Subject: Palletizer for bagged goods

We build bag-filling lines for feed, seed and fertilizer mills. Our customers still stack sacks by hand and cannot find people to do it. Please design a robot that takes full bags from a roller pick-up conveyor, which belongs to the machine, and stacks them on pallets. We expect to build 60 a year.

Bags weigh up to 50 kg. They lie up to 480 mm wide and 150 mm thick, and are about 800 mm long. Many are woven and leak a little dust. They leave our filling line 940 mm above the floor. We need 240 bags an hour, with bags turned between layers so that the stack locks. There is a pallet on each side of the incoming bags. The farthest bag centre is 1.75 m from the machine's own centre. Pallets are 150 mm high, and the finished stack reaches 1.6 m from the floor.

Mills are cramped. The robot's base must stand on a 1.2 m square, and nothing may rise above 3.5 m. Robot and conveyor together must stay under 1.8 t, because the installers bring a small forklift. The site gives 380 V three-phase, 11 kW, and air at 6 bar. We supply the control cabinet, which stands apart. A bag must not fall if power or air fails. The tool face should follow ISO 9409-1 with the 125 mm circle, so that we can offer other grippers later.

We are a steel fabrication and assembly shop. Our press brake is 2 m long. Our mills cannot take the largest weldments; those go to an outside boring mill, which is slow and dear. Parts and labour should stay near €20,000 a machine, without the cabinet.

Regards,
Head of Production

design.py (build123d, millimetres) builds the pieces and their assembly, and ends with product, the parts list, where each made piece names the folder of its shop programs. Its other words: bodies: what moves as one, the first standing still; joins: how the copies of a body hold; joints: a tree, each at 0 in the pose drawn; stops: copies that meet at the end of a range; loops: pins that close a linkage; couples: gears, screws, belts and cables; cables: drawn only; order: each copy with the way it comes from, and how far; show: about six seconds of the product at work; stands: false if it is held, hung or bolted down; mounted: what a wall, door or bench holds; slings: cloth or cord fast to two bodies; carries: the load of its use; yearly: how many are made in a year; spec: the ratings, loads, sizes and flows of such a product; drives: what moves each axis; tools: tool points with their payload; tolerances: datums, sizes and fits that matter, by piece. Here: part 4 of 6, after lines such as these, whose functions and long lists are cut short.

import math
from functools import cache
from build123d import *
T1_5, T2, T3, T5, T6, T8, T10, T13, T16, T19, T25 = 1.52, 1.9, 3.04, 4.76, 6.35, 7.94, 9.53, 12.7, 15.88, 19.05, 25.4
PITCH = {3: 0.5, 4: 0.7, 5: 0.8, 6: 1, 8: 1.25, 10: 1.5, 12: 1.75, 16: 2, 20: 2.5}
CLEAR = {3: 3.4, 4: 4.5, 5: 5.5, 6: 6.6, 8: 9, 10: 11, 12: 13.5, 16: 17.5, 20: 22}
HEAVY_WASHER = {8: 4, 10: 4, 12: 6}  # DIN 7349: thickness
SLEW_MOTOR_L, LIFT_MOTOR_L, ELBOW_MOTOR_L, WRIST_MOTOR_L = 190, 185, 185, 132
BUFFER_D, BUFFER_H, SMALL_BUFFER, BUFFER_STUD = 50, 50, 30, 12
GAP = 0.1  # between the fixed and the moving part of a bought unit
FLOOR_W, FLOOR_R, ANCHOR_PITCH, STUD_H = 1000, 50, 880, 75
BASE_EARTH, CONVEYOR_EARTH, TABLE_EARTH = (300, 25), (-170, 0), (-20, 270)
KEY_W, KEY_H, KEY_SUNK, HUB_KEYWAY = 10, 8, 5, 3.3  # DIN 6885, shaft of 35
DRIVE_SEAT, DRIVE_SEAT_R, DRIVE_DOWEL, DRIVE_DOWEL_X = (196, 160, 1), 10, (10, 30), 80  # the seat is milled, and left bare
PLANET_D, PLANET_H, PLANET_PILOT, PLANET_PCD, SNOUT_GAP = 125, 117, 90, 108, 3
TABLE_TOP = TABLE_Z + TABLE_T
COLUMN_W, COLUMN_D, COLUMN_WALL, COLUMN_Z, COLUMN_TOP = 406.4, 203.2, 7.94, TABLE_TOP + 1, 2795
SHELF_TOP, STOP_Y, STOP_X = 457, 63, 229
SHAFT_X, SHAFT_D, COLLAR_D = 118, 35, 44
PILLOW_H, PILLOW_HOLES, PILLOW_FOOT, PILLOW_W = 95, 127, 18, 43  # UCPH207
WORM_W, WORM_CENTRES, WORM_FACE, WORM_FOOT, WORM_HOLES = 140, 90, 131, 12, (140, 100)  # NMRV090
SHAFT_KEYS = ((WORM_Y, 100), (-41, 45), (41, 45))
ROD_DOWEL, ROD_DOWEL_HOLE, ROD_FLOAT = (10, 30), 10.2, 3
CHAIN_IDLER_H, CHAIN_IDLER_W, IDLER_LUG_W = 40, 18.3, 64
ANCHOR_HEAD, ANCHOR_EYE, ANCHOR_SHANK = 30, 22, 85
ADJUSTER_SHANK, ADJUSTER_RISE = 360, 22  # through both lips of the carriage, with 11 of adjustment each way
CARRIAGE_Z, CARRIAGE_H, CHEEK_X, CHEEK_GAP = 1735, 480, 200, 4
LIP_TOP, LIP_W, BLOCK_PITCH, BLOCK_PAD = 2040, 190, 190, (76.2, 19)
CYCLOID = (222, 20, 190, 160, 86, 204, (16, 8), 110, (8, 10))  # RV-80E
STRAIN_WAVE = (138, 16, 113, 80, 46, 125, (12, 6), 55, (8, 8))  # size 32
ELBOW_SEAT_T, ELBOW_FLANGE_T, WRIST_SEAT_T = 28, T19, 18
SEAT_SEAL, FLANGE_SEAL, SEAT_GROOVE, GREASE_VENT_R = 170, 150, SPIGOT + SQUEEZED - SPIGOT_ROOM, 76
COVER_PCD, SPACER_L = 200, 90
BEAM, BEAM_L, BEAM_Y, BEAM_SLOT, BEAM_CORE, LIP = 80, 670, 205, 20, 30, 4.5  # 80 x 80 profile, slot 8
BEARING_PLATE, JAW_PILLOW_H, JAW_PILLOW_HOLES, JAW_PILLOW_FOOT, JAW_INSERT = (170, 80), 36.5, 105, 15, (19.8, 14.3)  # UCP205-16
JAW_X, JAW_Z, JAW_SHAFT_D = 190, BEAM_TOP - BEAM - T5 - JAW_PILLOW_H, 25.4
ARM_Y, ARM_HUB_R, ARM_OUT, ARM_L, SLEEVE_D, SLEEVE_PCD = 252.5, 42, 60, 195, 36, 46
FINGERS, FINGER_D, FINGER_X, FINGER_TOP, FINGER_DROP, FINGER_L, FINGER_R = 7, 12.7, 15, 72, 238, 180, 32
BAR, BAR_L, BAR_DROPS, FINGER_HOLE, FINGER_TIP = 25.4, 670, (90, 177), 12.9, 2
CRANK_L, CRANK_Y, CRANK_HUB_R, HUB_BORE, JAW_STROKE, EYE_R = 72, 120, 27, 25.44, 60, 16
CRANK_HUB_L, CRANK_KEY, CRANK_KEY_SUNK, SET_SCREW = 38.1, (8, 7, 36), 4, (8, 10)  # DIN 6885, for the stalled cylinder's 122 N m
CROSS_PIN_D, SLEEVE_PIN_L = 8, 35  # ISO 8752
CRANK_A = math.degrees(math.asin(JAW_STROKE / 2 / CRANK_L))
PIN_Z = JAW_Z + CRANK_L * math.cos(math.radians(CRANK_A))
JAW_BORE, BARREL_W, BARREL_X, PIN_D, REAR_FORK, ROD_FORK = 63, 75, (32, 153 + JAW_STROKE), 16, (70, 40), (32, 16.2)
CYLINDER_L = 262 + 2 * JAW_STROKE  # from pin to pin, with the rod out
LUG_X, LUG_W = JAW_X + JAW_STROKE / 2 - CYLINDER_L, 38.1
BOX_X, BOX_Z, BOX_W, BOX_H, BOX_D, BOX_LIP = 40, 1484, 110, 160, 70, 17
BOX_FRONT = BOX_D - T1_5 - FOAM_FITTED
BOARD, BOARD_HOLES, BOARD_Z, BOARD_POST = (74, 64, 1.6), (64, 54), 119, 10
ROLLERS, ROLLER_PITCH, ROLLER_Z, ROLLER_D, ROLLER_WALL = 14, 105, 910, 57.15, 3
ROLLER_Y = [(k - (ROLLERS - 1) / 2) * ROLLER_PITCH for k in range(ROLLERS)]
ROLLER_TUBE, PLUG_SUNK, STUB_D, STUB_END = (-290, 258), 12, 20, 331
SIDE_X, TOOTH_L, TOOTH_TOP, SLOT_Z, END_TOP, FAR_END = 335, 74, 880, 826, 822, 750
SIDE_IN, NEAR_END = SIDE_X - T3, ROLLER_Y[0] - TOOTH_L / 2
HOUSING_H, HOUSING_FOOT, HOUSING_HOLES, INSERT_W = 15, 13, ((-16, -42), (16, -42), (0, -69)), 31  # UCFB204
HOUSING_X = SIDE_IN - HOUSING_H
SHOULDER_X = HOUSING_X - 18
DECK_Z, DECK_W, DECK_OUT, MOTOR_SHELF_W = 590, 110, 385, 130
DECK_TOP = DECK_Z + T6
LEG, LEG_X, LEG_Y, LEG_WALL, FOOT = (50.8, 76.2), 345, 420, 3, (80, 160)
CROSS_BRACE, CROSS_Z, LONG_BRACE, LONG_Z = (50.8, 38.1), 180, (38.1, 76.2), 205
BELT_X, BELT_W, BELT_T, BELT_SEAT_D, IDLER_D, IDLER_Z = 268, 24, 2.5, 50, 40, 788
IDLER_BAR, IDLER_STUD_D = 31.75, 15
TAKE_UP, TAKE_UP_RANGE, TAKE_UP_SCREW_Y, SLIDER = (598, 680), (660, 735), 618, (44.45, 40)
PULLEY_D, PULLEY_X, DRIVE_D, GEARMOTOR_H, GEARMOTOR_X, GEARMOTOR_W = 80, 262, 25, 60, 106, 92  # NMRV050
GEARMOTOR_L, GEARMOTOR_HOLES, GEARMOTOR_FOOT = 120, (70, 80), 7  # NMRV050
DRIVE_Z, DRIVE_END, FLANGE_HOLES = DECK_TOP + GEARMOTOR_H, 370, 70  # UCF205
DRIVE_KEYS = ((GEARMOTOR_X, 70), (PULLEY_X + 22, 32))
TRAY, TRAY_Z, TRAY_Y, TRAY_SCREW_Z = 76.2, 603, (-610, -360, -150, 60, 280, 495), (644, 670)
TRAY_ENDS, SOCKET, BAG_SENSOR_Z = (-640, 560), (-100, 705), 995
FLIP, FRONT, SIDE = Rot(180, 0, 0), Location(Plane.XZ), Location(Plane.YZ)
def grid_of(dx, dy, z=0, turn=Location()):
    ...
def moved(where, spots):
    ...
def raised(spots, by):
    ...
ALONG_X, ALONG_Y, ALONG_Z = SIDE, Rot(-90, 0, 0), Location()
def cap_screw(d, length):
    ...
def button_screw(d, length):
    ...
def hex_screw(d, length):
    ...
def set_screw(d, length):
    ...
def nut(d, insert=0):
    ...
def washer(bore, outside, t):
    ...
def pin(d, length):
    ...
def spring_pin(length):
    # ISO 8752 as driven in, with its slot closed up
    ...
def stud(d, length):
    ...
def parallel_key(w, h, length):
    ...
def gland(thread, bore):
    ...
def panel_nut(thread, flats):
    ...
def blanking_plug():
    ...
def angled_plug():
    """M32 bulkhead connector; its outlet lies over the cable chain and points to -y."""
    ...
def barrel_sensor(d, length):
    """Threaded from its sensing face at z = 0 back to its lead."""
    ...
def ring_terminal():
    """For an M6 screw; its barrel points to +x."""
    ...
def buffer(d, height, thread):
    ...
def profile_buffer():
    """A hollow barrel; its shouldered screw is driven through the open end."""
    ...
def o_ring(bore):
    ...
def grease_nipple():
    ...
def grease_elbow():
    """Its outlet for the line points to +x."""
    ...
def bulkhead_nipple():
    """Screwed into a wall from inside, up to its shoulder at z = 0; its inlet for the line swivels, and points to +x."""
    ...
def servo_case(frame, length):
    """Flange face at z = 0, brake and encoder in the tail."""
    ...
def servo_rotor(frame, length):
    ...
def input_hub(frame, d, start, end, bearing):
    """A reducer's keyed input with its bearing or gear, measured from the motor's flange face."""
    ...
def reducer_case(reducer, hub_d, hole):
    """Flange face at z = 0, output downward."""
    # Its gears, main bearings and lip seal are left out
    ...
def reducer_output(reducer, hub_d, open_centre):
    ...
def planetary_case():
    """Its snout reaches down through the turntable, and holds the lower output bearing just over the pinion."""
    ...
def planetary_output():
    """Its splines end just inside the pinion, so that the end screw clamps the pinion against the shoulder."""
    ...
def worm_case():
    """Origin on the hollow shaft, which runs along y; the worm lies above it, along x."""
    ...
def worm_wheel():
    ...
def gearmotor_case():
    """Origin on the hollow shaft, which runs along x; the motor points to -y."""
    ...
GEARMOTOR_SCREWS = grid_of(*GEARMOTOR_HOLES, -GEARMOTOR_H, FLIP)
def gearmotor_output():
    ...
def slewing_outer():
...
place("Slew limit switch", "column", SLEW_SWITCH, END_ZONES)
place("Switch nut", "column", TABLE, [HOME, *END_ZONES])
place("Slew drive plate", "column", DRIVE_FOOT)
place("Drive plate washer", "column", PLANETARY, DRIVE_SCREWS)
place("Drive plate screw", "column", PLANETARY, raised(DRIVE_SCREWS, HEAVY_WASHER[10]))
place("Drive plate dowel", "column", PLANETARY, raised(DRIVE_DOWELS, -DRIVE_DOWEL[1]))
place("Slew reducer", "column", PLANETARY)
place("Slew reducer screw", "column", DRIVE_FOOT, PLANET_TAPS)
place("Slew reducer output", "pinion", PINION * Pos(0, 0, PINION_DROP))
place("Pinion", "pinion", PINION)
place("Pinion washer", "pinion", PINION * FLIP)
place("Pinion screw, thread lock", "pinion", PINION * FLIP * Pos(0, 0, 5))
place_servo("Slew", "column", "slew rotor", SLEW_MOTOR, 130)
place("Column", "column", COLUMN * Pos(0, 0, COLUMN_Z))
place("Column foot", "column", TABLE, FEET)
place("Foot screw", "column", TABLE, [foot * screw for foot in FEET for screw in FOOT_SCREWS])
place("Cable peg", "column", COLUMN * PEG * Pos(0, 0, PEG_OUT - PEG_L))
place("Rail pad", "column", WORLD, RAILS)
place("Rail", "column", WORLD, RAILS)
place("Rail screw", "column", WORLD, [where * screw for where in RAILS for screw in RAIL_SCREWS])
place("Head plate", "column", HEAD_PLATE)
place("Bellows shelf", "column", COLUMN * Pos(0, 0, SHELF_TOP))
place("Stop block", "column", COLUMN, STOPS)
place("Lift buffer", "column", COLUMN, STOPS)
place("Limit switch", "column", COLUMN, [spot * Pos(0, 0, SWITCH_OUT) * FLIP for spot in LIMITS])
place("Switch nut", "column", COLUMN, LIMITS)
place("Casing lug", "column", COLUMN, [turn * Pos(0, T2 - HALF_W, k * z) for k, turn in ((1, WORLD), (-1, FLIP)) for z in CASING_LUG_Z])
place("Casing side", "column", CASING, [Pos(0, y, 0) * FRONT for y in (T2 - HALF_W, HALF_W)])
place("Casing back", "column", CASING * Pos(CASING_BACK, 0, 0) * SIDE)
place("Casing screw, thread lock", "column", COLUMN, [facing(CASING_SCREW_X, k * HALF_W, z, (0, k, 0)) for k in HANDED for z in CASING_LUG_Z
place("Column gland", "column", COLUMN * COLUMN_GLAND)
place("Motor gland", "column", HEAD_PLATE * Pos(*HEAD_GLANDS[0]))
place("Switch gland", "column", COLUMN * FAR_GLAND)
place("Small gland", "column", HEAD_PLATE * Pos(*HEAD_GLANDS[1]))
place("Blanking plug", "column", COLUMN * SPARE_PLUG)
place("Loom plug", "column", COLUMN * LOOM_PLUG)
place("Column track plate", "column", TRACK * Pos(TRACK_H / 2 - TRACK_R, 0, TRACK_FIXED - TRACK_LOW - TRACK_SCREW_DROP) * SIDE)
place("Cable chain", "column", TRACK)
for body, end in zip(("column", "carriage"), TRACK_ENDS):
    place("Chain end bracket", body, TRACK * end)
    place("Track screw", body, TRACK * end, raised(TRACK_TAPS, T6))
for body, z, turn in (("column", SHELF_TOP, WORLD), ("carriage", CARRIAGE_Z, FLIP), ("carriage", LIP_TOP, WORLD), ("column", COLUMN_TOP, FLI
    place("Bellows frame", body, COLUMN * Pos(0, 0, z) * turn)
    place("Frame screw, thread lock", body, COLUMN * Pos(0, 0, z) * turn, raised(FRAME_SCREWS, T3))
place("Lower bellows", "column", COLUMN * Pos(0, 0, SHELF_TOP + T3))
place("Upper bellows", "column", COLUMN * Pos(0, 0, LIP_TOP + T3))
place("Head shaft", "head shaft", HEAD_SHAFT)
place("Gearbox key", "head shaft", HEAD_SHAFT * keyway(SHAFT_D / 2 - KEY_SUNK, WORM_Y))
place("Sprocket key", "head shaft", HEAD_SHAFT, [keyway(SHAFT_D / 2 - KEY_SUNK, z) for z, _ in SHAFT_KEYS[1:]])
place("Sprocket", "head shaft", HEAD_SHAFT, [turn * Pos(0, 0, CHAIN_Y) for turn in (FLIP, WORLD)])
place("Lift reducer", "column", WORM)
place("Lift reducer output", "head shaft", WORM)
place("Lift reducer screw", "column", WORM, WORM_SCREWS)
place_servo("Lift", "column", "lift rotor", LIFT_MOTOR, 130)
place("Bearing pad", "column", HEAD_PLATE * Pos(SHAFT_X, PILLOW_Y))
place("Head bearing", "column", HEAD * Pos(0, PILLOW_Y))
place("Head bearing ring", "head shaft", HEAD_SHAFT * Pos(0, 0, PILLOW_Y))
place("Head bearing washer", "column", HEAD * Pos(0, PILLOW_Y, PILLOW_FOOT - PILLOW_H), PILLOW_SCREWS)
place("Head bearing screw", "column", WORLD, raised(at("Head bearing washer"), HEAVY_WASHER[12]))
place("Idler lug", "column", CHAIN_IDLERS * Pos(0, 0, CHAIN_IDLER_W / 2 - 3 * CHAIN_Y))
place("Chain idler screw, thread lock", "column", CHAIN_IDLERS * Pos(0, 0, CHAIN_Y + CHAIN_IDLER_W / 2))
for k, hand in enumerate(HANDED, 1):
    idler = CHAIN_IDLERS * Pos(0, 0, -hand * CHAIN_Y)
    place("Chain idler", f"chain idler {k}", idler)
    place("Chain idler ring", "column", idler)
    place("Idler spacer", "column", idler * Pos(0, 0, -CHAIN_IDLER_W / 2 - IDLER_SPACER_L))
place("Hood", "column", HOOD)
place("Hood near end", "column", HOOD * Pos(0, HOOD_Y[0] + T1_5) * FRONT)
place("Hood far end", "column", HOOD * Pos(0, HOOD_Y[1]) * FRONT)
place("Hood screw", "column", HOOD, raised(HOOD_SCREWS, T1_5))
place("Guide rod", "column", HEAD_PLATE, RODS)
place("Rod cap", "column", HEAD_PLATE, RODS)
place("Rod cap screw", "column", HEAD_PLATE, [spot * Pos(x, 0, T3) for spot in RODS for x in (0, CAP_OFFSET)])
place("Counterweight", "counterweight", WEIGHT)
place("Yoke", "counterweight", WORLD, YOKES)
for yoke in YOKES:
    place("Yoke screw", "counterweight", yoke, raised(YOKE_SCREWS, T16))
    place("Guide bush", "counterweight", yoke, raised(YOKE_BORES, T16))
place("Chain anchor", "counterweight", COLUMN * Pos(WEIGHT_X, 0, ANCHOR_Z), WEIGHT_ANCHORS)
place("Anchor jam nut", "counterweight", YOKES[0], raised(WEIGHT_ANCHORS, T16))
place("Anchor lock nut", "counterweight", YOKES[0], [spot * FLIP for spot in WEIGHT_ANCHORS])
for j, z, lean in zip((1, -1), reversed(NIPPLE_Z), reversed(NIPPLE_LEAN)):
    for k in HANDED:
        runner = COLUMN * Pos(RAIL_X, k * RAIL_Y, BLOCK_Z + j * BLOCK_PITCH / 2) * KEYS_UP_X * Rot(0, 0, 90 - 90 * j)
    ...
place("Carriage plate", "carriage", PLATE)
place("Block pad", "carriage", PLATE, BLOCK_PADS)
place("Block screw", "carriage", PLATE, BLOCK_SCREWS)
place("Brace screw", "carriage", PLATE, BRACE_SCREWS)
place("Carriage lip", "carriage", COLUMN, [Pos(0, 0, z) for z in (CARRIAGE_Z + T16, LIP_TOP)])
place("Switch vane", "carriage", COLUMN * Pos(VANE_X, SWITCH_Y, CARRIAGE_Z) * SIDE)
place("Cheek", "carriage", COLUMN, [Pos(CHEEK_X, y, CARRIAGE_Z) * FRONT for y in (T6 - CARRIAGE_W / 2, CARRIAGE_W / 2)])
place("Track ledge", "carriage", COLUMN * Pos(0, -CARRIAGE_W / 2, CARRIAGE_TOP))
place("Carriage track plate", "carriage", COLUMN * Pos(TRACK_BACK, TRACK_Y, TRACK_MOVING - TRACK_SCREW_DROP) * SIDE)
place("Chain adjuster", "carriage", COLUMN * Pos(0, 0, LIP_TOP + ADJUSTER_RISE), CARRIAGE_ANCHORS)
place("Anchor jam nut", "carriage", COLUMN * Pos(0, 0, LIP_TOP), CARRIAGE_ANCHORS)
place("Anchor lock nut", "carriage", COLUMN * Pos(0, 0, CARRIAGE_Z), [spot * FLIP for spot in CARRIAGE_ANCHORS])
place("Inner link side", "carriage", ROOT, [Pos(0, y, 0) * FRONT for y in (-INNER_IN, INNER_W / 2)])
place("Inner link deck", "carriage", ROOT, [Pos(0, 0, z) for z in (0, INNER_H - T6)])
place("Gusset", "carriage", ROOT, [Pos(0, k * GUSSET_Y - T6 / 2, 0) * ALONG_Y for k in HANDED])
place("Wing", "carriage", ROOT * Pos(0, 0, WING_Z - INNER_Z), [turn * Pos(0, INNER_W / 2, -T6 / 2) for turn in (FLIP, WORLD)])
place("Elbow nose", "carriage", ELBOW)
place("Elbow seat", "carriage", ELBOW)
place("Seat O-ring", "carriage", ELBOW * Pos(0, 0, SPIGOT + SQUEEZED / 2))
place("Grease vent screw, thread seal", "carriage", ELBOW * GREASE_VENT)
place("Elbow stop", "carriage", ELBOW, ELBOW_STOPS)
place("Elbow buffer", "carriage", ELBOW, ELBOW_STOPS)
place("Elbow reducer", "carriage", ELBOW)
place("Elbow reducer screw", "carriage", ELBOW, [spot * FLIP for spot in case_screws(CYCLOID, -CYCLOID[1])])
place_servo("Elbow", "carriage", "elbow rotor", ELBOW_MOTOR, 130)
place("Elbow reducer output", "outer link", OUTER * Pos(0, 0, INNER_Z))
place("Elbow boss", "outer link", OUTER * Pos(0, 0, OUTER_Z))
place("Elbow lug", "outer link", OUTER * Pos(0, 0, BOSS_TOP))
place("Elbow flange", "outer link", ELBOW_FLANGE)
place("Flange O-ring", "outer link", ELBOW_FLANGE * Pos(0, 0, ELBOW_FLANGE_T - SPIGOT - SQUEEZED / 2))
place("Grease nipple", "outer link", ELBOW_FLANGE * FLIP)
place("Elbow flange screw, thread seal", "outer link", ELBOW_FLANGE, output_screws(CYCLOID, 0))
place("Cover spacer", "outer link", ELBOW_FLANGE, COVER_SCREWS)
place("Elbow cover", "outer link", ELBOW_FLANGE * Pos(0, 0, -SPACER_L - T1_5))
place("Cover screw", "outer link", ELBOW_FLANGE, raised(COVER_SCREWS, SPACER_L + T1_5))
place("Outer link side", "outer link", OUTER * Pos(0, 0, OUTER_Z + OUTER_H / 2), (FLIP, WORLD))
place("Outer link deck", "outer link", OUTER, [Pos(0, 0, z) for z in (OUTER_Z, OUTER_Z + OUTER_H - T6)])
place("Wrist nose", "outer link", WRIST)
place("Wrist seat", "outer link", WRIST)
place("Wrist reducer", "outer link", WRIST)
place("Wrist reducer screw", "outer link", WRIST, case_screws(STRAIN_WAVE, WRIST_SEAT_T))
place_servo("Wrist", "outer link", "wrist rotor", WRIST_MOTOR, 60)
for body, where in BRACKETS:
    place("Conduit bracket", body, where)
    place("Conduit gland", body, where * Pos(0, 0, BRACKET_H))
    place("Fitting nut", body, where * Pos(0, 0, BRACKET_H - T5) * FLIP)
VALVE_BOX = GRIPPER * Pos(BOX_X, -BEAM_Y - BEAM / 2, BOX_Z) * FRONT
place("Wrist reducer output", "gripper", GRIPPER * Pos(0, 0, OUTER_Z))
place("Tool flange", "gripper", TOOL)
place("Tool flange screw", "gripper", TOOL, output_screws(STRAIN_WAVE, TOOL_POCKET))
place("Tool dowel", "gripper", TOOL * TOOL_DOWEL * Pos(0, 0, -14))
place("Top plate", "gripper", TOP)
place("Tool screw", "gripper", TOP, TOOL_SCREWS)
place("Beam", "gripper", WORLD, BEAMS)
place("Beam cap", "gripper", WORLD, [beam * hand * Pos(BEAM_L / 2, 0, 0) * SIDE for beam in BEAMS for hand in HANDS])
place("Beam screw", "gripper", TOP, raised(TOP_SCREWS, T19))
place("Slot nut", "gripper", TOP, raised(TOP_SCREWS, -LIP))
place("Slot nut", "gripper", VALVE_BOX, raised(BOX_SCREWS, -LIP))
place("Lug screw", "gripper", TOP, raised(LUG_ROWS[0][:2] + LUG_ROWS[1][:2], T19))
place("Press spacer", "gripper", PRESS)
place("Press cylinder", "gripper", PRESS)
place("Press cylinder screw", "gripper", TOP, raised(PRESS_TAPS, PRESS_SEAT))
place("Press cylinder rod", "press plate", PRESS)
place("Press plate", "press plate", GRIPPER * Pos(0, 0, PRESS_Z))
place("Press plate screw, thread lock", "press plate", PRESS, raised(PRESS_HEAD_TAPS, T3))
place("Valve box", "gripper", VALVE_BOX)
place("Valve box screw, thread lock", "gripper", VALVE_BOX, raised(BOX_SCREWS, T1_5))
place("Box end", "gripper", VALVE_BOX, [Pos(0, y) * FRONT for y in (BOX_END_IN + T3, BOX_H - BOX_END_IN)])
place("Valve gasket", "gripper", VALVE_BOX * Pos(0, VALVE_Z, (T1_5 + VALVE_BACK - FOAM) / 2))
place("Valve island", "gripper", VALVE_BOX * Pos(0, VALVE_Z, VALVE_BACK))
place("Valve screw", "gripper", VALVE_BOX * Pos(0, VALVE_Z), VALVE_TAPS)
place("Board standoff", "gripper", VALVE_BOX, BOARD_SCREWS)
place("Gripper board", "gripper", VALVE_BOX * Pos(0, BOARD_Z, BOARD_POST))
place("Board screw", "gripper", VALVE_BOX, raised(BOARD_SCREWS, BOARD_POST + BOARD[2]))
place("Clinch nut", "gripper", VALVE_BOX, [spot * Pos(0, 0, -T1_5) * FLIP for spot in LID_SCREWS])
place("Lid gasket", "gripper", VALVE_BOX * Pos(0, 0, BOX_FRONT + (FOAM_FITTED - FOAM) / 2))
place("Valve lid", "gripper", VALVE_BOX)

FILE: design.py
place("Lid screw", "gripper", VALVE_BOX, raised(LID_SCREWS, BOX_D - BOX_FRONT))
place("Conduit gland", "gripper", VALVE_BOX * BOX_PLUG)
place("Fitting nut", "gripper", VALVE_BOX * BOX_PLUG * Pos(0, 0, -T1_5) * FLIP)

place("Reed gland", "gripper", VALVE_BOX * BOX_GLAND)
place("Gland nut", "gripper", VALVE_BOX * BOX_GLAND * Pos(0, 0, -T1_5) * FLIP)
SIDES = ("right", "left")
JAWS = {side: GRIPPER * hand * Pos(JAW_X, 0, JAW_Z) for side, hand in zip(SIDES, HANDS)}
CYLINDERS = {side: GRIPPER * hand * Pos(LUG_X, -CRANK_Y, PIN_Z) for side, hand in zip(SIDES, HANDS)}
for side, hand in zip(SIDES, HANDS):
    jaw, cylinder, body = JAWS[side], CYLINDERS[side], f"{side} jaw"
    for end in moved(jaw, HANDS):
        pillow = end * Pos(0, BEAM_Y + BEAM_SLOT, 0)
        place("Bearing plate", "gripper", end * Pos(0, BEAM_Y, JAW_PILLOW_H))
        place("Jaw bearing", "gripper", pillow * FLIP)
        place("Jaw bearing ring", body, pillow * ALONG_Y)
        place("Jaw bearing washer", "gripper", pillow * FLIP, raised(JAW_PILLOW_SCREWS, JAW_PILLOW_FOOT - JAW_PILLOW_H))
        place("Jaw bearing screw", "gripper", pillow * FLIP, raised(JAW_PILLOW_SCREWS, JAW_PILLOW_FOOT + HEAVY_WASHER[8] - JAW_PILLOW_H))
        place("Slot nut", "gripper", pillow * FLIP, raised(JAW_PILLOW_SCREWS, -JAW_PILLOW_H - T5 - LIP))
        place("Arm sleeve", body, end * Pos(0, ARM_Y, 0) * ALONG_Y)
        place("Sleeve screw", body, end * Pos(0, ARM_Y, 0) * ALONG_Y, SLEEVE_SCREWS)
    shaft = jaw * FRONT * Rot(0, 0, -90 - CRANK_A)
    place("Jaw shaft", body, shaft)
    place("Sleeve pin", body, shaft, raised(SLEEVE_PINS, -SLEEVE_PIN_L))
    place("Crank", body, shaft * CRANK_SEAT)
    key_floor = shaft * keyway(JAW_SHAFT_D / 2 - CRANK_KEY_SUNK, CRANK_KEY_Z)
    place("Crank key", body, key_floor)
    place("Crank set screw, thread lock", body, key_floor * Pos(0, 0, CRANK_KEY[1] + SET_SCREW[1]))
    place("Swing arm", body, jaw, [Pos(0, y + T19 / 2, 0) * FRONT for y in ARM_MID])
    place("Finger bar", body, jaw, [Pos(FINGER_X, 0, -drop) * turn for drop, turn in zip(BAR_DROPS, HANDS)])
    place("Arm screw", body, jaw, [Pos(ARM_OUT, y, -drop) * SIDE for y in ARM_MID for drop in BAR_DROPS])
    place("Finger", body, jaw, [Pos(FINGER_X, y, 0) for y in FINGER_Y])
    place("Finger screw, thread lock", body, jaw, [Pos(ARM_IN, y, -BAR_DROPS[0]) * SIDE for y in FINGER_Y])
    place("Finger clamp screw, thread lock", body, jaw, [Pos(FINGER_X + FINGER_D / 2 + 8, y, -BAR_DROPS[1]) * SIDE for y in FINGER_Y])
    place("Cylinder lug", "gripper", cylinder * FRONT)
    place("Jaw cylinder", f"{side} barrel", cylinder)
    place("Jaw cylinder rod", f"{side} rod", cylinder)
    place("Check valve", f"{side} barrel", cylinder, [spot * hand for spot in CYLINDER_PORTS])
    for name, carrier, x, (width, _) in (("Pivot pin", f"{side} barrel", 0, REAR_FORK), ("Clevis pin", f"{side} rod", CYLINDER_L, ROD_FORK)):
        place(name, carrier, cylinder * Pos(x, width / 2, 0) * ALONG_Y)
        place("Pin clip", carrier, cylinder * Pos(x, -width / 2 - 1.52, 0) * ALONG_Y * Rot(0, 0, -90))

# conveyor
LEGS = [Pos(i * LEG_X, j * LEG_Y) for i in HANDED for j in HANDED]
BELT_DRIVE = CONVEYOR * Pos(0, ROLLER_Y[-1], DRIVE_Z)
GEARMOTOR, DRIVE_SHAFT = BELT_DRIVE * Pos(GEARMOTOR_X, 0, 0), BELT_DRIVE * KEYS_UP_X
FAR_FACE = CONVEYOR * Pos(0, FAR_END, 0) * FRONT
CONVEYOR_SOCKET = FAR_FACE * Pos(*SOCKET) * FLIP
BAG_SENSOR = FAR_FACE * Pos(0, BAG_SENSOR_Z, 0) * FLIP
place("Foot", "base", CONVEYOR, LEGS)
place("Leg", "base", CONVEYOR, raised(LEGS, T10))
place("Cross brace", "base", CONVEYOR, [Pos(-CROSS_L / 2, k * LEG_Y, CROSS_Z) * SIDE for k in HANDED])
place("Long brace", "base", CONVEYOR, [Pos(k * LEG_X, LONG_L / 2, LONG_Z) * FRONT for k in HANDED])
place("Deck strip", "base", CONVEYOR, [Pos(k * (DECK_OUT - DECK_W / 2), 0, DECK_Z) for k in HANDED])
place("Motor shelf", "base", CONVEYOR * Pos(0, ROLLER_Y[-1], DECK_Z))
place("Drive side", "base", CONVEYOR)
place("Plain side", "base", CONVEYOR)
place("Near end", "base", CONVEYOR * Pos(0, NEAR_END + T3, 0) * FRONT)
place("Far end", "base", FAR_FACE)
place("Stop plate", "base", FAR_FACE * Pos(0, 0, -T8))
place("Stop plate screw, thread lock", "base", FAR_FACE, raised(STOP_SCREWS, T6))
place("Bag sensor", "base", BAG_SENSOR)
place("Sensor nut", "base", BAG_SENSOR * Pos(0, 0, T8))
place("Base connector", "base", CONVEYOR_SOCKET)
place("Connector screw", "base", CONVEYOR_SOCKET, raised(INLET_SCREWS, 4))
place("Earth terminal", "base", CONVEYOR * Pos(0, ROLLER_Y[-1], DECK_TOP) * Pos(*CONVEYOR_EARTH))
place("Belt tray", "base", CONVEYOR * Pos(SIDE_IN, 0, TRAY_Z) * Rot(0, -90, 0))
place("Tray screw, thread lock", "base", CONVEYOR, TRAY_SCREWS)
place("Gearmotor", "base", GEARMOTOR)
place("Gearmotor output", "conveyor drive", GEARMOTOR)
place("Gearmotor screw", "base", GEARMOTOR, raised(GEARMOTOR_SCREWS, T6))
place("Gearmotor lock nut", "base", GEARMOTOR, grid_of(*GEARMOTOR_HOLES, GEARMOTOR_FOOT - GEARMOTOR_H))
place("Drive shaft", "conveyor drive", DRIVE_SHAFT)
place("Gearmotor key", "conveyor drive", DRIVE_SHAFT * keyway(DRIVE_D / 2 - 4, DRIVE_KEYS[0][0]))
place("Pulley key", "conveyor drive", DRIVE_SHAFT * keyway(DRIVE_D / 2 - 4, DRIVE_KEYS[1][0]))
place("Drive pulley", "conveyor drive", DRIVE_SHAFT * Pos(0, 0, PULLEY_X))
place("Flange bearing", "base", CONVEYOR * FLANGE_SEAT)
place("Flange bearing ring", "conveyor drive", CONVEYOR * FLANGE_SEAT * Pos(0, 0, 16))
place("Flange bolt", "base", CONVEYOR * FLANGE_SEAT, grid_of(FLANGE_HOLES, FLANGE_HOLES, 14))
place("Flange nut", "base", CONVEYOR * FLANGE_SEAT, grid_of(FLANGE_HOLES, FLANGE_HOLES, -T3, FLIP))
place("Belt", "base", CONVEYOR * Pos(BELT_X, 0, 0))
place("Housing bolt", "base", CONVEYOR, [hand * spot for hand in HANDS for spot in HOUSING_SCREWS])
place("Housing lock nut", "base", WORLD, [bolt * Pos(0, 0, -T3 - HOUSING_FOOT) * FLIP for bolt in at("Housing bolt")])
place("Idler bar", "base", CONVEYOR)
place("Idler post", "base", CONVEYOR)
place("Take-up slider", "base", CONVEYOR * Pos(SIDE_IN, *TAKE_UP))
place("Take-up screw", "base", CONVEYOR * PULL_SCREW)
place("Take-up jam nut", "base", CONVEYOR * Pos(SIDE_IN - IDLER_BAR / 2, TAKE_UP_SCREW_Y, TAKE_UP[1] + SLIDER[1] / 2))
place("Idler screw, thread lock", "base", CONVEYOR, IDLER_SCREWS)
place("Idler stud", "base", CONVEYOR, [spot * Pos(0, 0, IDLER_X - SIDE_X) * FLIP for spot in IDLER_SCREWS])
for k, (y, z) in enumerate(IDLERS, 1):
    place("Idler", f"idler {k}", CONVEYOR * Pos(BELT_X + BELT_W / 2, y, z) * SIDE)
for k, y in enumerate(ROLLER_Y, 1):
    roller = CONVEYOR * Pos(0, y, ROLLER_Z)
    place("Roller tube", f"roller {k}", roller * Pos(ROLLER_TUBE[0], 0, 0) * SIDE)
    place("Drive plug", f"roller {k}", roller * Pos(ROLLER_TUBE[1], 0, 0) * SIDE)
    place("Plain plug", f"roller {k}", roller * HANDS[1] * Pos(-ROLLER_TUBE[0], 0, 0) * SIDE)
    place("Roller bearing", "base", roller, [hand * Pos(HOUSING_X, 0, 0) for hand in HANDS])
    place("Roller bearing ring", f"roller {k}", roller, [hand * Pos(HOUSING_X, 0, 0) * SIDE for hand in HANDS])

# earth studs of base, conveyor and column
place("Earth terminal", "column", COLUMN * Pos(*TABLE_EARTH, TABLE_TOP))
for body, terminal in PLACES["Earth terminal"]:
    place("Earth screw", body, terminal * Pos(0, 0, 1))

# Thread and length of each screw
CAP_SCREWS = {
    "Connector screw": (4, 12), "Outer ring bolt": (16, 65), "Inner ring bolt": (16, 80), "Foot screw": (16, 40), "Drive plate screw": (10, 35), "Slew reducer screw": (8, 30),
    "Pinion screw, thread lock": (12, 25), "Slew motor screw": (8, 25), "Rail screw": (8, 30), "Lift reducer screw": (12, 25), "Lift motor screw": (8, 25),
    "Head bearing screw": (12, 45), "Chain idler screw, thread lock": (16, 100), "Rod cap screw": (6, 12), "Yoke screw": (12, 40), "Block screw": (8, 45), "Brace screw": (8, 12),
    "Elbow reducer screw": (8, 45), "Elbow motor screw": (8, 25), "Grease vent screw, thread seal": (6, 12), "Elbow flange screw, thread seal": (10, 35),
    "Wrist reducer screw": (6, 30), "Wrist motor screw": (5, 20), "Tool flange screw": (8, 30),
    "Tool screw": (10, 30), "Beam screw": (8, 30), "Lug screw": (8, 35), "Press cylinder screw": (6, 30), "Board screw": (3, 6),
    "Jaw bearing screw": (8, 35), "Arm screw": (8, 50), "Finger screw, thread lock": (5, 25), "Gearmotor screw": (8, 25), "Flange bolt": (10, 30),
    "Sleeve screw": (5, 25), "Finger clamp screw, thread lock": (5, 8),
}
BUTTON_SCREWS = {
    "Guard screw": (6, 12), "Skirt screw, thread lock": (6, 10), "Casing screw, thread lock": (5, 10), "Track screw": (5, 12), "Frame screw, thread lock": (5, 10),
    "Hood screw": (6, 12), "Cover screw": (6, 12), "Press plate screw, thread lock": (6, 12), "Valve box screw, thread lock": (8, 12), "Valve screw": (4, 10),
    "Lid screw": (4, 8), "Stop plate screw, thread lock": (8, 16), "Tray screw, thread lock": (6, 10), "Idler screw, thread lock": (8, 50), "Earth screw": (6, 8),
}
HEX_SCREWS = {"Housing bolt": (8, 30), "Take-up screw": (8, 120)}

if __name__ == "__main__":
    assembly = Compound(children=[
        *[p * make_floor_plate() for p in at("Floor plate")],  # Floor plate
        *[p * make_pedestal() for p in at("Pedestal")],  # Pedestal
        *[p * make_rib() for p in at("Rib")],  # Rib
        *[p * make_ring_seat() for p in at("Ring seat")],  # Ring seat
        *[p * make_stop_post() for p in at("Stop post")],  # Stop post
        *[p * make_inlet_plate() for p in at("Inlet plate")],  # Inlet plate
        *[p * make_guard() for p in at("Guard")],  # Guard
        *[p * make_turntable() for p in at("Turntable")],  # Turntable
        *[p * make_skirt_lug() for p in at("Skirt lug")],  # Skirt lug
        *[p * make_skirt() for p in at("Skirt")],  # Skirt
        *[p * make_stop_lug() for p in at("Stop lug")],  # Stop lug
        *[p * make_drive_plate() for p in at("Slew drive plate")],  # Slew drive plate
        *[p * make_pinion() for p in at("Pinion")],  # Pinion
        *[p * make_column() for p in at("Column")],  # Column
        *[p * make_column_foot() for p in at("Column foot")],  # Column foot
        *[p * make_cable_peg() for p in at("Cable peg")],  # Cable peg
        *[p * make_rail_pad() for p in at("Rail pad")],  # Rail pad
        *[p * make_head_plate() for p in at("Head plate")],  # Head plate
        *[p * make_shelf() for p in at("Bellows shelf")],  # Bellows shelf
        *[p * make_stop_block() for p in at("Stop block")],  # Stop block
        *[p * make_casing_lug() for p in at("Casing lug")],  # Casing lug
        *[p * make_casing_side() for p in at("Casing side")],  # Casing side
        *[p * make_casing_back() for p in at("Casing back")],  # Casing back
        *[p * make_column_track_plate() for p in at("Column track plate")],  # Column track plate
        *[p * make_bellows_frame() for p in at("Bellows frame")],  # Bellows frame
        *[p * make_head_shaft() for p in at("Head shaft")],  # Head shaft
        *[p * make_bearing_pad() for p in at("Bearing pad")],  # Bearing pad
        *[p * make_idler_lug() for p in at("Idler lug")],  # Idler lug
        *[p * make_idler_spacer() for p in at("Idler spacer")],  # Idler spacer
        *[p * make_hood() for p in at("Hood")],  # Hood
        *[p * make_hood_near_end() for p in at("Hood near end")],  # Hood near end
        *[p * make_hood_far_end() for p in at("Hood far end")],  # Hood far end
        *[p * make_guide_rod() for p in at("Guide rod")],  # Guide rod
        *[p * make_rod_cap() for p in at("Rod cap")],  # Rod cap
        *[p * make_counterweight() for p in at("Counterweight")],  # Counterweight
        *[p * make_yoke() for p in at("Yoke")],  # Yoke
        *[p * make_carriage_plate() for p in at("Carriage plate")],  # Carriage plate
        *[p * make_block_pad() for p in at("Block pad")],  # Block pad
        *[p * make_carriage_lip() for p in at("Carriage lip")],  # Carriage lip
        *[p * make_cheek() for p in at("Cheek")],  # Cheek
        *[p * make_switch_vane() for p in at("Switch vane")],  # Switch vane
        *[p * make_track_ledge() for p in at("Track ledge")],  # Track ledge
        *[p * make_carriage_track_plate() for p in at("Carriage track plate")],  # Carriage track plate
        *[p * make_inner_side() for p in at("Inner link side")],  # Inner link side
        *[p * make_inner_deck() for p in at("Inner link deck")],  # Inner link deck
        *[p * make_gusset() for p in at("Gusset")],  # Gusset
        *[p * make_wing() for p in at("Wing")],  # Wing
        *[p * make_elbow_nose() for p in at("Elbow nose")],  # Elbow nose
        *[p * make_elbow_seat() for p in at("Elbow seat")],  # Elbow seat
        *[p * make_elbow_stop() for p in at("Elbow stop")],  # Elbow stop
        *[p * make_conduit_bracket() for p in at("Conduit bracket")],  # Conduit bracket
        *[p * make_elbow_boss() for p in at("Elbow boss")],  # Elbow boss
        *[p * make_elbow_lug() for p in at("Elbow lug")],  # Elbow lug
        *[p * make_elbow_flange() for p in at("Elbow flange")],  # Elbow flange
        *[p * make_elbow_cover() for p in at("Elbow cover")],  # Elbow cover
        *[p * make_outer_side() for p in at("Outer link side")],  # Outer link side
        *[p * make_outer_deck() for p in at("Outer link deck")],  # Outer link deck
        *[p * make_wrist_nose() for p in at("Wrist nose")],  # Wrist nose
        *[p * make_wrist_seat() for p in at("Wrist seat")],  # Wrist seat
        *[p * make_tool_flange() for p in at("Tool flange")],  # Tool flange
        *[p * make_top_plate() for p in at("Top plate")],  # Top plate
        *[p * make_press_spacer() for p in at("Press spacer")],  # Press spacer
        *[p * make_beam() for p in at("Beam")],  # Beam
        *[p * make_bearing_plate() for p in at("Bearing plate")],  # Bearing plate
        *[p * make_jaw_shaft() for p in at("Jaw shaft")],  # Jaw shaft
        *[p * make_arm_sleeve() for p in at("Arm sleeve")],  # Arm sleeve
        *[p * make_crank() for p in at("Crank")],  # Crank
        *[p * make_swing_arm() for p in at("Swing arm")],  # Swing arm
        *[p * make_finger_bar() for p in at("Finger bar")],  # Finger bar
        *[p * make_finger() for p in at("Finger")],  # Finger
        *[p * make_cylinder_lug() for p in at("Cylinder lug")],  # Cylinder lug
        *[p * make_press_plate() for p in at("Press plate")],  # Press plate
        *[p * make_valve_box() for p in at("Valve box")],  # Valve box
        *[p * make_valve_lid() for p in at("Valve lid")],  # Valve lid
        *[p * make_box_end() for p in at("Box end")],  # Box end
        *[p * make_lid_gasket() for p in at("Lid gasket")],  # Lid gasket
        *[p * make_valve_gasket() for p in at("Valve gasket")],  # Valve gasket
        *[p * make_io_board() for p in at("Gripper board")],  # Gripper board
        *[p * make_foot() for p in at("Foot")],  # Foot
        *[p * make_leg() for p in at("Leg")],  # Leg
        *[p * make_cross_brace() for p in at("Cross brace")],  # Cross brace
        *[p * make_long_brace() for p in at("Long brace")],  # Long brace
        *[p * make_deck_strip() for p in at("Deck strip")],  # Deck strip
        *[p * make_motor_shelf() for p in at("Motor shelf")],  # Motor shelf
        *[p * make_drive_side() for p in at("Drive side")],  # Drive side
        *[p * make_plain_side() for p in at("Plain side")],  # Plain side
        *[p * make_idler_bar() for p in at("Idler bar")],  # Idler bar
        *[p * make_idler_post() for p in at("Idler post")],  # Idler post
        *[p * make_slider() for p in at("Take-up slider")],  # Take-up slider
        *[p * make_near_end() for p in at("Near end")],  # Near end
        *[p * make_far_end() for p in at("Far end")],  # Far end
        *[p * make_stop_plate() for p in at("Stop plate")],  # Stop plate
        *[p * make_belt_tray() for p in at("Belt tray")],  # Belt tray
        *[p * make_drive_shaft() for p in at("Drive shaft")],  # Drive shaft
        *[p * make_drive_pulley() for p in at("Drive pulley")],  # Drive pulley
        *[p * make_roller_tube() for p in at("Roller tube")],  # Roller tube
        *[p * make_drive_plug() for p in at("Drive plug")],  # Drive plug
        *[p * make_plain_plug() for p in at("Plain plug")],  # Plain plug
        *[p * stud(20, STUD_H) for p in at("Anchor stud")],  # Anchor stud
        *[p * washer(21, 37, 3) for p in at("Anchor washer")],  # Anchor washer
        *[p * nut(20) for p in at("Anchor nut")],  # Anchor nut
        *[p * ring_terminal() for p in at("Earth terminal")],  # Earth terminal
        *[p * profile_buffer() for p in at("Slew buffer")],  # Slew buffer

        *[p * buffer(BUFFER_D, BUFFER_H, 10) for p in at("Lift buffer")],  # Lift buffer
        *[p * buffer(SMALL_BUFFER, SMALL_BUFFER, 8) for p in at("Counterweight buffer")],  # Counterweight buffer
        *[p * buffer(SMALL_BUFFER, SMALL_BUFFER, 8) for p in at("Elbow buffer")],  # Elbow buffer
        *[p * base_connector() for p in at("Base connector")],  # Base connector
        *[p * slewing_outer() for p in at("Slewing ring gear")],  # Slewing ring gear
        *[p * slewing_inner() for p in at("Slewing ring inner")],  # Slewing ring inner
        *[p * barrel_sensor(12, 50) for p in at("Home switch")],  # Home switch
        *[p * barrel_sensor(12, 50) for p in at("Slew limit switch")],  # Slew limit switch
        *[p * barrel_sensor(12, 50) for p in at("Limit switch")],  # Limit switch
        *[p * barrel_sensor(18, 60) for p in at("Bag sensor")],  # Bag sensor
        *[p * servo_case(130, SLEW_MOTOR_L) for p in at("Slew motor")],  # Slew motor
        *[p * servo_rotor(130, SLEW_MOTOR_L) for p in at("Slew motor rotor")],  # Slew motor rotor
        *[p * planetary_case() for p in at("Slew reducer")],  # Slew reducer
        *[p * input_hub(130, 40, 55 - PLANET_H, -9, 25) for p in at("Slew reducer input")],  # Slew reducer input
        *[p * planetary_output() for p in at("Slew reducer output")],  # Slew reducer output
        *[p * washer(13, 52, 5) for p in at("Pinion washer")],  # Pinion washer
        *[p * washer(10.5, 25, HEAVY_WASHER[10]) for p in at("Drive plate washer")],  # Drive plate washer
        *[p * pin(*DRIVE_DOWEL) for p in at("Drive plate dowel")],  # Drive plate dowel
        *[p * rail() for p in at("Rail")],  # Rail
        *[p * rail_block() for p in at("Rail block")],  # Rail block
        *[p * grease_elbow() for p in at("Grease elbow")],  # Grease elbow
        *[p * bulkhead_nipple() for p in at("Block grease nipple")],  # Block grease nipple
        *[p * gland(32, 23) for p in at("Column gland")],  # Column gland
        *[p * gland(20, 12) for p in at("Motor gland")],  # Motor gland
        *[p * gland(20, 12) for p in at("Switch gland")],  # Switch gland
        *[p * blanking_plug() for p in at("Blanking plug")],  # Blanking plug
        *[p * gland(16, 9) for p in at("Small gland")],  # Small gland
        *[p * gland(16, 9) for p in at("Reed gland")],  # Reed gland
        *[p * panel_nut(16, 22) for p in at("Gland nut")],  # Gland nut
        *[p * panel_nut(12, 17) for p in at("Switch nut")],  # Switch nut
        *[p * panel_nut(18, 24) for p in at("Sensor nut")],  # Sensor nut
        *[p * grommet() for p in at("Table grommet")],  # Table grommet
        *[p * edge_trim() for p in at("Edge trim")],  # Edge trim
        *[p * washer(13, 30, HEAVY_WASHER[12]) for p in at("Head bearing washer")],  # Head bearing washer
        *[p * washer(8.4, 21, HEAVY_WASHER[8]) for p in at("Jaw bearing washer")],  # Jaw bearing washer
        *[p * spring_pin(SLEEVE_PIN_L) for p in at("Sleeve pin")],  # Sleeve pin
        *[p * parallel_key(*CRANK_KEY) for p in at("Crank key")],  # Crank key
        *[p * set_screw(*SET_SCREW) for p in at("Crank set screw, thread lock")],  # Crank set screw, thread lock
        *[p * gland(32, 23) for p in at("Conduit gland")],  # Conduit gland
        *[p * panel_nut(32, 38) for p in at("Fitting nut")],  # Fitting nut
        *[p * angled_plug() for p in at("Loom plug")],  # Loom plug
        *[p * cable_track() for p in at("Cable chain")],  # Cable chain
        *[p * track_end() for p in at("Chain end bracket")],  # Chain end bracket
        *[p * bellows(CARRIAGE_Z - SHELF_TOP - 2 * T3) for p in at("Lower bellows")],  # Lower bellows
        *[p * bellows(COLUMN_TOP - LIP_TOP - 2 * T3) for p in at("Upper bellows")],  # Upper bellows
        *[p * servo_case(130, LIFT_MOTOR_L) for p in at("Lift motor")],  # Lift motor
        *[p * servo_rotor(130, LIFT_MOTOR_L) for p in at("Lift motor rotor")],  # Lift motor rotor
        *[p * worm_case() for p in at("Lift reducer")],  # Lift reducer
        *[p * input_hub(130, 40, -WORM_FACE - 80, -9, 25) for p in at("Lift reducer input")],  # Lift reducer input
        *[p * worm_wheel() for p in at("Lift reducer output")],  # Lift reducer output
        *[p * parallel_key(KEY_W, KEY_H, SHAFT_KEYS[0][1]) for p in at("Gearbox key")],  # Gearbox key
        *[p * parallel_key(KEY_W, KEY_H, SHAFT_KEYS[1][1]) for p in at("Sprocket key")],  # Sprocket key
        *[p * sprocket() for p in at("Sprocket")],  # Sprocket
        *[p * pillow_block(SHAFT_D, PILLOW_H, PILLOW_HOLES, PILLOW_FOOT, 56, 17) for p in at("Head bearing")],  # Head bearing
        *[p * insert_ring(SHAFT_D, PILLOW_W / 2, PILLOW_W / 2) for p in at("Head bearing ring")],  # Head bearing ring
        *[p * chain_anchor(ANCHOR_SHANK) for p in at("Chain anchor")],  # Chain anchor
        *[p * chain_anchor(ADJUSTER_SHANK) for p in at("Chain adjuster")],  # Chain adjuster
        *[p * chain_idler() for p in at("Chain idler")],  # Chain idler
        *[p * insert_ring(16.2, CHAIN_IDLER_W / 2, CHAIN_IDLER_W / 2) for p in at("Chain idler ring")],  # Chain idler ring
        *[p * guide_bush() for p in at("Guide bush")],  # Guide bush
        *[p * pin(*ROD_DOWEL) for p in at("Rod dowel")],  # Rod dowel
        *[p * nut(12) for p in at("Anchor jam nut")],  # Anchor jam nut
        *[p * nut(12, 3.6) for p in at("Anchor lock nut")],  # Anchor lock nut
        *[p * servo_case(130, ELBOW_MOTOR_L) for p in at("Elbow motor")],  # Elbow motor
        *[p * servo_rotor(130, ELBOW_MOTOR_L) for p in at("Elbow motor rotor")],  # Elbow motor rotor
        *[p * reducer_case(CYCLOID, 40, CLEAR[8]) for p in at("Elbow reducer")],  # Elbow reducer
        *[p * input_hub(130, 40, -ELBOW_SEAT_T - CYCLOID[4] / 2, -8, ELBOW_SEAT_T + 4 + GAP) for p in at("Elbow reducer input")],  # Elbow reducer input
        *[p * reducer_output(CYCLOID, 40, True) for p in at("Elbow reducer output")],  # Elbow reducer output
        *[p * o_ring(SEAT_SEAL) for p in at("Seat O-ring")],  # Seat O-ring
        *[p * o_ring(FLANGE_SEAL) for p in at("Flange O-ring")],  # Flange O-ring
        *[p * grease_nipple() for p in at("Grease nipple")],  # Grease nipple
        *[p * spacer(6, 10, SPACER_L) for p in at("Cover spacer")],  # Cover spacer
        *[p * servo_case(60, WRIST_MOTOR_L) for p in at("Wrist motor")],  # Wrist motor
        *[p * servo_rotor(60, WRIST_MOTOR_L) for p in at("Wrist motor rotor")],  # Wrist motor rotor
        *[p * reducer_case(STRAIN_WAVE, 30, 6) for p in at("Wrist reducer")],  # Wrist reducer
        *[p * input_hub(60, 30, -WRIST_SEAT_T - STRAIN_WAVE[4] / 2, -6, WRIST_SEAT_T + 4 + GAP) for p in at("Wrist reducer input")],  # Wrist reducer input
        *[p * reducer_output(STRAIN_WAVE, 30, False) for p in at("Wrist reducer output")],  # Wrist reducer output
        *[p * pin(10, 24) for p in at("Tool dowel")],  # Tool dowel
        *[p * beam_cap() for p in at("Beam cap")],  # Beam cap
        *[p * slot_nut() for p in at("Slot nut")],  # Slot nut
        *[p * press_body() for p in at("Press cylinder")],  # Press cylinder
        *[p * press_rod() for p in at("Press cylinder rod")],  # Press cylinder rod
        *[p * valve_island() for p in at("Valve island")],  # Valve island
        *[p * washer(3, 4.2, BOARD_POST) for p in at("Board standoff")],  # Board standoff
        *[p * clinch_nut() for p in at("Clinch nut")],  # Clinch nut
        *[p * pillow_block(JAW_SHAFT_D, JAW_PILLOW_H, JAW_PILLOW_HOLES, JAW_PILLOW_FOOT, 38, 13) for p in at("Jaw bearing")],  # Jaw bearing
        *[p * insert_ring(JAW_SHAFT_D, *JAW_INSERT) for p in at("Jaw bearing ring")],  # Jaw bearing ring
        *[p * jaw_barrel() for p in at("Jaw cylinder")],  # Jaw cylinder
        *[p * jaw_rod() for p in at("Jaw cylinder rod")],  # Jaw cylinder rod
        *[p * check_valve() for p in at("Check valve")],  # Check valve
        *[p * clevis_pin(ROD_FORK) for p in at("Clevis pin")],  # Clevis pin
        *[p * clevis_pin(REAR_FORK) for p in at("Pivot pin")],  # Pivot pin
        *[p * e_clip() for p in at("Pin clip")],  # Pin clip
        *[p * gearmotor_case() for p in at("Gearmotor")],  # Gearmotor
        *[p * nut(8, 2.4) for p in at("Gearmotor lock nut")],  # Gearmotor lock nut
        *[p * nut(8, 2.4) for p in at("Housing lock nut")],  # Housing lock nut
        *[p * gearmotor_output() for p in at("Gearmotor output")],  # Gearmotor output
        *[p * parallel_key(8, 7, DRIVE_KEYS[0][1]) for p in at("Gearmotor key")],  # Gearmotor key
        *[p * parallel_key(8, 7, DRIVE_KEYS[1][1]) for p in at("Pulley key")],  # Pulley key
        *[p * flange_housing() for p in at("Flange bearing")],  # Flange bearing
        *[p * insert_ring(DRIVE_D, 16 - GAP, 18) for p in at("Flange bearing ring")],  # Flange bearing ring
        *[p * nut(8) for p in at("Take-up jam nut")],  # Take-up jam nut
        *[p * nut(10) for p in at("Flange nut")],  # Flange nut
        *[p * belt() for p in at("Belt")],  # Belt
        *[p * idler_stud() for p in at("Idler stud")],  # Idler stud
        *[p * idler_wheel() for p in at("Idler")],  # Idler
        *[p * roller_housing() for p in at("Roller bearing")],  # Roller bearing
        *[p * insert_ring(STUB_D, HOUSING_X - SHOULDER_X, INSERT_W - HOUSING_X + SHOULDER_X) for p in at("Roller bearing ring")],  # Roller bearing ring
        *[p * cap_screw(*CAP_SCREWS["Connector screw"]) for p in at("Connector screw")],  # Connector screw
        *[p * cap_screw(*CAP_SCREWS["Outer ring bolt"]) for p in at("Outer ring bolt")],  # Outer ring bolt
        *[p * cap_screw(*CAP_SCREWS["Inner ring bolt"]) for p in at("Inner ring bolt")],  # Inner ring bolt
        *[p * cap_screw(*CAP_SCREWS["Foot screw"]) for p in at("Foot screw")],  # Foot screw
        *[p * cap_screw(*CAP_SCREWS["Drive plate screw"]) for p in at("Drive plate screw")],  # Drive plate screw
        *[p * cap_screw(*CAP_SCREWS["Slew reducer screw"]) for p in at("Slew reducer screw")],  # Slew reducer screw
        *[p * cap_screw(*CAP_SCREWS["Pinion screw, thread lock"]) for p in at("Pinion screw, thread lock")],  # Pinion screw, thread lock
        *[p * cap_screw(*CAP_SCREWS["Slew motor screw"]) for p in at("Slew motor screw")],  # Slew motor screw
        *[p * cap_screw(*CAP_SCREWS["Rail screw"]) for p in at("Rail screw")],  # Rail screw
        *[p * cap_screw(*CAP_SCREWS["Lift reducer screw"]) for p in at("Lift reducer screw")],  # Lift reducer screw
        *[p * cap_screw(*CAP_SCREWS["Lift motor screw"]) for p in at("Lift motor screw")],  # Lift motor screw
        *[p * cap_screw(*CAP_SCREWS["Head bearing screw"]) for p in at("Head bearing screw")],  # Head bearing screw
        *[p * cap_screw(*CAP_SCREWS["Chain idler screw, thread lock"]) for p in at("Chain idler screw, thread lock")],  # Chain idler screw, thread lock
        *[p * cap_screw(*CAP_SCREWS["Rod cap screw"]) for p in at("Rod cap screw")],  # Rod cap screw
        *[p * cap_screw(*CAP_SCREWS["Yoke screw"]) for p in at("Yoke screw")],  # Yoke screw
        *[p * cap_screw(*CAP_SCREWS["Block screw"]) for p in at("Block screw")],  # Block screw
        *[p * cap_screw(*CAP_SCREWS["Brace screw"]) for p in at("Brace screw")],  # Brace screw
        *[p * cap_screw(*CAP_SCREWS["Elbow reducer screw"]) for p in at("Elbow reducer screw")],  # Elbow reducer screw
        *[p * cap_screw(*CAP_SCREWS["Elbow motor screw"]) for p in at("Elbow motor screw")],  # Elbow motor screw
        *[p * cap_screw(*CAP_SCREWS["Grease vent screw, thread seal"]) for p in at("Grease vent screw, thread seal")],  # Grease vent screw, thread seal
        *[p * cap_screw(*CAP_SCREWS["Elbow flange screw, thread seal"]) for p in at("Elbow flange screw, thread seal")],  # Elbow flange screw, thread seal
        *[p * cap_screw(*CAP_SCREWS["Wrist reducer screw"]) for p in at("Wrist reducer screw")],  # Wrist reducer screw
        *[p * cap_screw(*CAP_SCREWS["Wrist motor screw"]) for p in at("Wrist motor screw")],  # Wrist motor screw
        *[p * cap_screw(*CAP_SCREWS["Tool flange screw"]) for p in at("Tool flange screw")],  # Tool flange screw
        *[p * cap_screw(*CAP_SCREWS["Tool screw"]) for p in at("Tool screw")],  # Tool screw
        *[p * cap_screw(*CAP_SCREWS["Beam screw"]) for p in at("Beam screw")],  # Beam screw
        *[p * cap_screw(*CAP_SCREWS["Lug screw"]) for p in at("Lug screw")],  # Lug screw
        *[p * cap_screw(*CAP_SCREWS["Press cylinder screw"]) for p in at("Press cylinder screw")],  # Press cylinder screw
        *[p * cap_screw(*CAP_SCREWS["Board screw"]) for p in at("Board screw")],  # Board screw
        *[p * cap_screw(*CAP_SCREWS["Jaw bearing screw"]) for p in at("Jaw bearing screw")],  # Jaw bearing screw
        *[p * cap_screw(*CAP_SCREWS["Arm screw"]) for p in at("Arm screw")],  # Arm screw
        *[p * cap_screw(*CAP_SCREWS["Finger screw, thread lock"]) for p in at("Finger screw, thread lock")],  # Finger screw, thread lock
        *[p * cap_screw(*CAP_SCREWS["Gearmotor screw"]) for p in at("Gearmotor screw")],  # Gearmotor screw
        *[p * cap_screw(*CAP_SCREWS["Flange bolt"]) for p in at("Flange bolt")],  # Flange bolt
        *[p * cap_screw(*CAP_SCREWS["Sleeve screw"]) for p in at("Sleeve screw")],  # Sleeve screw
        *[p * cap_screw(*CAP_SCREWS["Finger clamp screw, thread lock"]) for p in at("Finger clamp screw, thread lock")],  # Finger clamp screw, thread lock
        *[p * button_screw(*BUTTON_SCREWS["Guard screw"]) for p in at("Guard screw")],  # Guard screw
        *[p * button_screw(*BUTTON_SCREWS["Skirt screw, thread lock"]) for p in at("Skirt screw, thread lock")],  # Skirt screw, thread lock
        *[p * button_screw(*BUTTON_SCREWS["Casing screw, thread lock"]) for p in at("Casing screw, thread lock")],  # Casing screw, thread lock
        *[p * button_screw(*BUTTON_SCREWS["Track screw"]) for p in at("Track screw")],  # Track screw
        *[p * button_screw(*BUTTON_SCREWS["Frame screw, thread lock"]) for p in at("Frame screw, thread lock")],  # Frame screw, thread lock
        *[p * button_screw(*BUTTON_SCREWS["Hood screw"]) for p in at("Hood screw")],  # Hood screw
        *[p * button_screw(*BUTTON_SCREWS["Cover screw"]) for p in at("Cover screw")],  # Cover screw
        *[p * button_screw(*BUTTON_SCREWS["Press plate screw, thread lock"]) for p in at("Press plate screw, thread lock")],  # Press plate screw, thread lock
        *[p * button_screw(*BUTTON_SCREWS["Valve box screw, thread lock"]) for p in at("Valve box screw, thread lock")],  # Valve box screw, thread lock
        *[p * button_screw(*BUTTON_SCREWS["Valve screw"]) for p in at("Valve screw")],  # Valve screw
        *[p * button_screw(*BUTTON_SCREWS["Lid screw"]) for p in at("Lid screw")],  # Lid screw
        *[p * button_screw(*BUTTON_SCREWS["Stop plate screw, thread lock"]) for p in at("Stop plate screw, thread lock")],  # Stop plate screw, thread lock
        *[p * button_screw(*BUTTON_SCREWS["Tray screw, thread lock"]) for p in at("Tray screw, thread lock")],  # Tray screw, thread lock
        *[p * button_screw(*BUTTON_SCREWS["Idler screw, thread lock"]) for p in at("Idler screw, thread lock")],  # Idler screw, thread lock
        *[p * button_screw(*BUTTON_SCREWS["Earth screw"]) for p in at("Earth screw")],  # Earth screw
        *[p * hex_screw(*HEX_SCREWS["Housing bolt"]) for p in at("Housing bolt")],  # Housing bolt
        *[p * hex_screw(*HEX_SCREWS["Take-up screw"]) for p in at("Take-up screw")],  # Take-up screw
    ])


# ================================================================ pieces
S235, S355, DC01, C45, SHAFTING, STAINLESS = "mild steel S235", "structural steel S355", "steel DC01", "steel C45", "hardened shaft steel", "stainless steel 304"
AL6061, AL5052 = "aluminium 6061-T6", "aluminium 5052-H32"
WHITE, YELLOW, BLACK, GREY, DARK = "#e6e6ee paint", "#e2ac1e paint", "#18181a paint", "#a8a4aa paint", "#4a4a4e paint"
ZINC, BLACKENED, ANODISED, BLACK_PLASTIC, SILVER = "zinc steel", "blackened steel", "aluminium", "black plastic", "#c4c4c8 paint"


def made(folder, material, finish):
    return {"folder": folder, "material": material, "finish": finish}


def bought(name, finish, material, grams=None, threads=()):
    return {"bought": name, "finish": finish, "material": material, **({"grams": grams} if grams else {}), **({"threads": list(threads)} if threads else {})}


def xyz(where, point=(0, 0, 0)):
    return [round(v, 3) for v in (where * Pos(*point)).position]


def way(where, direction=(0, 0, 1)):
    return [round(v, 6) for v in (where * Pos(*direction)).position - where.position]


def tapped(spots, d, depth, pitch=None, male=False):
    return [{"male": male, "d": d, "pitch": pitch or PITCH[d], "from": xyz(spot), "to": xyz(spot, (0, 0, -depth))} for spot in spots]


def male(d, length, pitch=None, top=0):
    return tapped([Pos(0, 0, top)], d, length, pitch, True)


SLEW_SERVO = "AC servo motor 130 flange 2.3 kW 15 N m 1500 rpm 380 V 6 A, with 16 N m brake and multi-turn absolute encoder"
LIFT_SERVO = "AC servo motor 130 flange 3.1 kW 10 N m 3000 rpm 380 V 8 A, with 16 N m brake and multi-turn absolute encoder"
ELBOW_SERVO = "AC servo motor 130 flange 1.8 kW 6 N m 3000 rpm 380 V 4.5 A, with 12 N m brake, shaft seal and multi-turn absolute encoder"
WRIST_SERVO = "AC servo motor 60 flange 400 W 1.27 N m 3000 rpm 380 V 1.3 A, with 1.3 N m brake and multi-turn absolute encoder"
PLANETARY_BOX = "planetary slewing gearbox 20:1 for 450 N m, sealed, with long output housing on tapered roller bearings, splined shaft ISO 14 8 x 36 x 40"
WORM_BOX = "worm gearbox NMRV090, 40:1, for 315 N m at 2160 rpm and twice that for a moment, hollow shaft 35, servo flange 130"
CYCLOID_BOX = "cycloidal reducer RV-80E, 121:1, grease-filled on assembly, with angular-contact main bearings for 2156 N m and lip seal"
WAVE_BOX = "strain wave reducer size 32, 80:1, with sealed crossed-roller bearing"
SLEWING_RING = "slewing ring 293 x 530 x 70, sealed four-point ball bearing on a circle of 400, with outer gear m5 z104"
JAW_AIR = "air cylinder ISO 15552 bore 63 stroke 60, 6 bar, with rear clevis MP2, rod clevis M16 x 1.5 and two reed switches"
PRESS_AIR = "guided air cylinder MGPM25-100, bore 25 stroke 100, 6 bar"
CONVEYOR_MOTOR = "worm gearmotor NMRV050 15:1 with induction motor 380 V 370 W 1400 rpm"
HEAD_UNIT, JAW_UNIT, ROLLER_UNIT = "pillow block ball bearing UCPH207", "pillow block ball bearing UCP205-16", "flange bracket ball bearing UCFB204"
FLANGE_UNIT, IDLER_UNIT = "flange ball bearing UCF205", "flanged belt idler 40 x 26 on ball bearings, with stud"
CHAIN_IDLER_UNIT = "idler sprocket 10B-1, 17 teeth, on a sealed ball bearing, bore 16"
SMALL_BUFFER_PART = bought("polyurethane buffer 30 x 30 with M8 stud", "black rubber", "rubber", 35, male(8, BUFFER_STUD))
SWITCH_PART = bought("inductive proximity switch M12 with plug, range 4 mm, 24 V PNP", "steel", "brass", 30, male(12, 40, 1, 40))

PIECES = {
    "Floor plate": made("floor_plate", S235, BLACK),
    "Pedestal": made("pedestal", S235, BLACK),
    "Rib": made("rib", S235, BLACK),
    "Ring seat": made("ring_seat", S235, BLACK),
    "Stop post": made("stop_post", S235, BLACK),
    "Inlet plate": made("inlet_plate", S235, BLACK),
    "Guard": made("guard", DC01, WHITE),
    "Turntable": made("turntable", S235, WHITE),
    "Skirt lug": made("skirt_lug", S235, WHITE),
    "Skirt": made("skirt", DC01, BLACK),
    "Stop lug": made("stop_lug", S235, WHITE),
    "Slew drive plate": made("drive_plate", S235, BLACKENED),
    "Pinion": made("pinion", "case-hardening steel 16MnCr5", "steel"),
    "Column": made("column", S235, WHITE),
    "Column foot": made("column_foot", S235, WHITE),
    "Cable peg": made("cable_peg", S235, WHITE),
    "Rail pad": made("rail_pad", S235, WHITE),
    "Head plate": made("head_plate", S235, WHITE),
    "Bellows shelf": made("shelf", S235, WHITE),
    "Stop block": made("stop_block", S235, WHITE),
    "Casing lug": made("casing_lug", S235, WHITE),
    "Casing side": made("casing_side", DC01, WHITE),
    "Casing back": made("casing_back", DC01, WHITE),
    "Column track plate": made("column_track_plate", S235, WHITE),
    "Bellows frame": made("bellows_frame", S235, BLACK),
    "Head shaft": made("head_shaft", C45, BLACKENED),
    "Bearing pad": made("bearing_pad", S235, ZINC),
    "Idler lug": made("idler_lug", S235, WHITE),
    "Idler spacer": made("idler_spacer", S235, ZINC),
    "Hood": made("hood", DC01, WHITE),
    "Hood near end": made("hood_near_end", DC01, WHITE),
    "Hood far end": made("hood_far_end", DC01, WHITE),
    "Guide rod": made("guide_rod", SHAFTING, "steel"),
    "Rod cap": made("rod_cap", S235, ZINC),
    "Counterweight": made("counterweight", S235, BLACK),
    "Yoke": made("yoke", S235, ZINC),
    "Carriage plate": made("carriage_plate", S235, YELLOW),
    "Block pad": made("block_pad", S235, YELLOW),
    "Carriage lip": made("carriage_lip", S235, YELLOW),
    "Cheek": made("cheek", S235, YELLOW),
    "Switch vane": made("switch_vane", S235, YELLOW),
    "Track ledge": made("track_ledge", S235, YELLOW),
    "Carriage track plate": made("carriage_track_plate", S235, YELLOW),
    "Inner link side": made("inner_side", S235, YELLOW),
    "Inner link deck": made("inner_deck", S235, YELLOW),
    "Gusset": made("gusset", S235, YELLOW),
    "Wing": made("wing", S235, YELLOW),
    "Elbow nose": made("elbow_nose", S235, YELLOW),
    "Elbow seat": made("elbow_seat", S235, YELLOW),
    "Elbow stop": made("elbow_stop", S235, YELLOW),
    "Conduit bracket": made("conduit_bracket", S235, YELLOW),
    "Elbow boss": made("elbow_boss", S235, YELLOW),
    "Elbow lug": made("elbow_lug", S235, YELLOW),
    "Elbow flange": made("elbow_flange", S235, YELLOW),
    "Elbow cover": made("elbow_cover", DC01, YELLOW),
    "Outer link side": made("outer_side", S235, YELLOW),
    "Outer link deck": made("outer_deck", S235, YELLOW),
    "Wrist nose": made("wrist_nose", S235, YELLOW),
    "Wrist seat": made("wrist_seat", S235, YELLOW),
    "Tool flange": made("tool_flange", C45, BLACKENED),
    "Top plate": made("top_plate", AL6061, ANODISED),
    "Press spacer": made("press_spacer", AL6061, ANODISED),
    "Beam": made("beam", "aluminium 6063-T6", ANODISED),
    "Bearing plate": made("bearing_plate", AL6061, ANODISED),
    "Jaw shaft": made("jaw_shaft", "alloy steel 42CrMo4", BLACKENED),
    "Arm sleeve": made("arm_sleeve", C45, BLACKENED),
    "Crank": made("crank", S355, ZINC),
    "Swing arm": made("swing_arm", AL6061, ANODISED),
    "Finger bar": made("finger_bar", AL6061, ANODISED),
    "Finger": made("finger", STAINLESS, "stainless steel"),
    "Cylinder lug": made("cylinder_lug", S235, ZINC),
    "Press plate": made("press_plate", AL5052, ANODISED),
    "Valve box": made("valve_box", DC01, WHITE),
    "Valve lid": made("valve_lid", DC01, WHITE),
    "Gripper board": made("io_board", "FR4", "green"),
    "Foot": made("foot", S235, WHITE),
    "Leg": made("leg", S235, WHITE),
    "Cross brace": made("cross_brace", S235, WHITE),
    "Long brace": made("long_brace", S235, WHITE),
    "Deck strip": made("deck_strip", S235, WHITE),
    "Motor shelf": made("motor_shelf", S235, WHITE),
    "Drive side": made("drive_side", S235, WHITE),
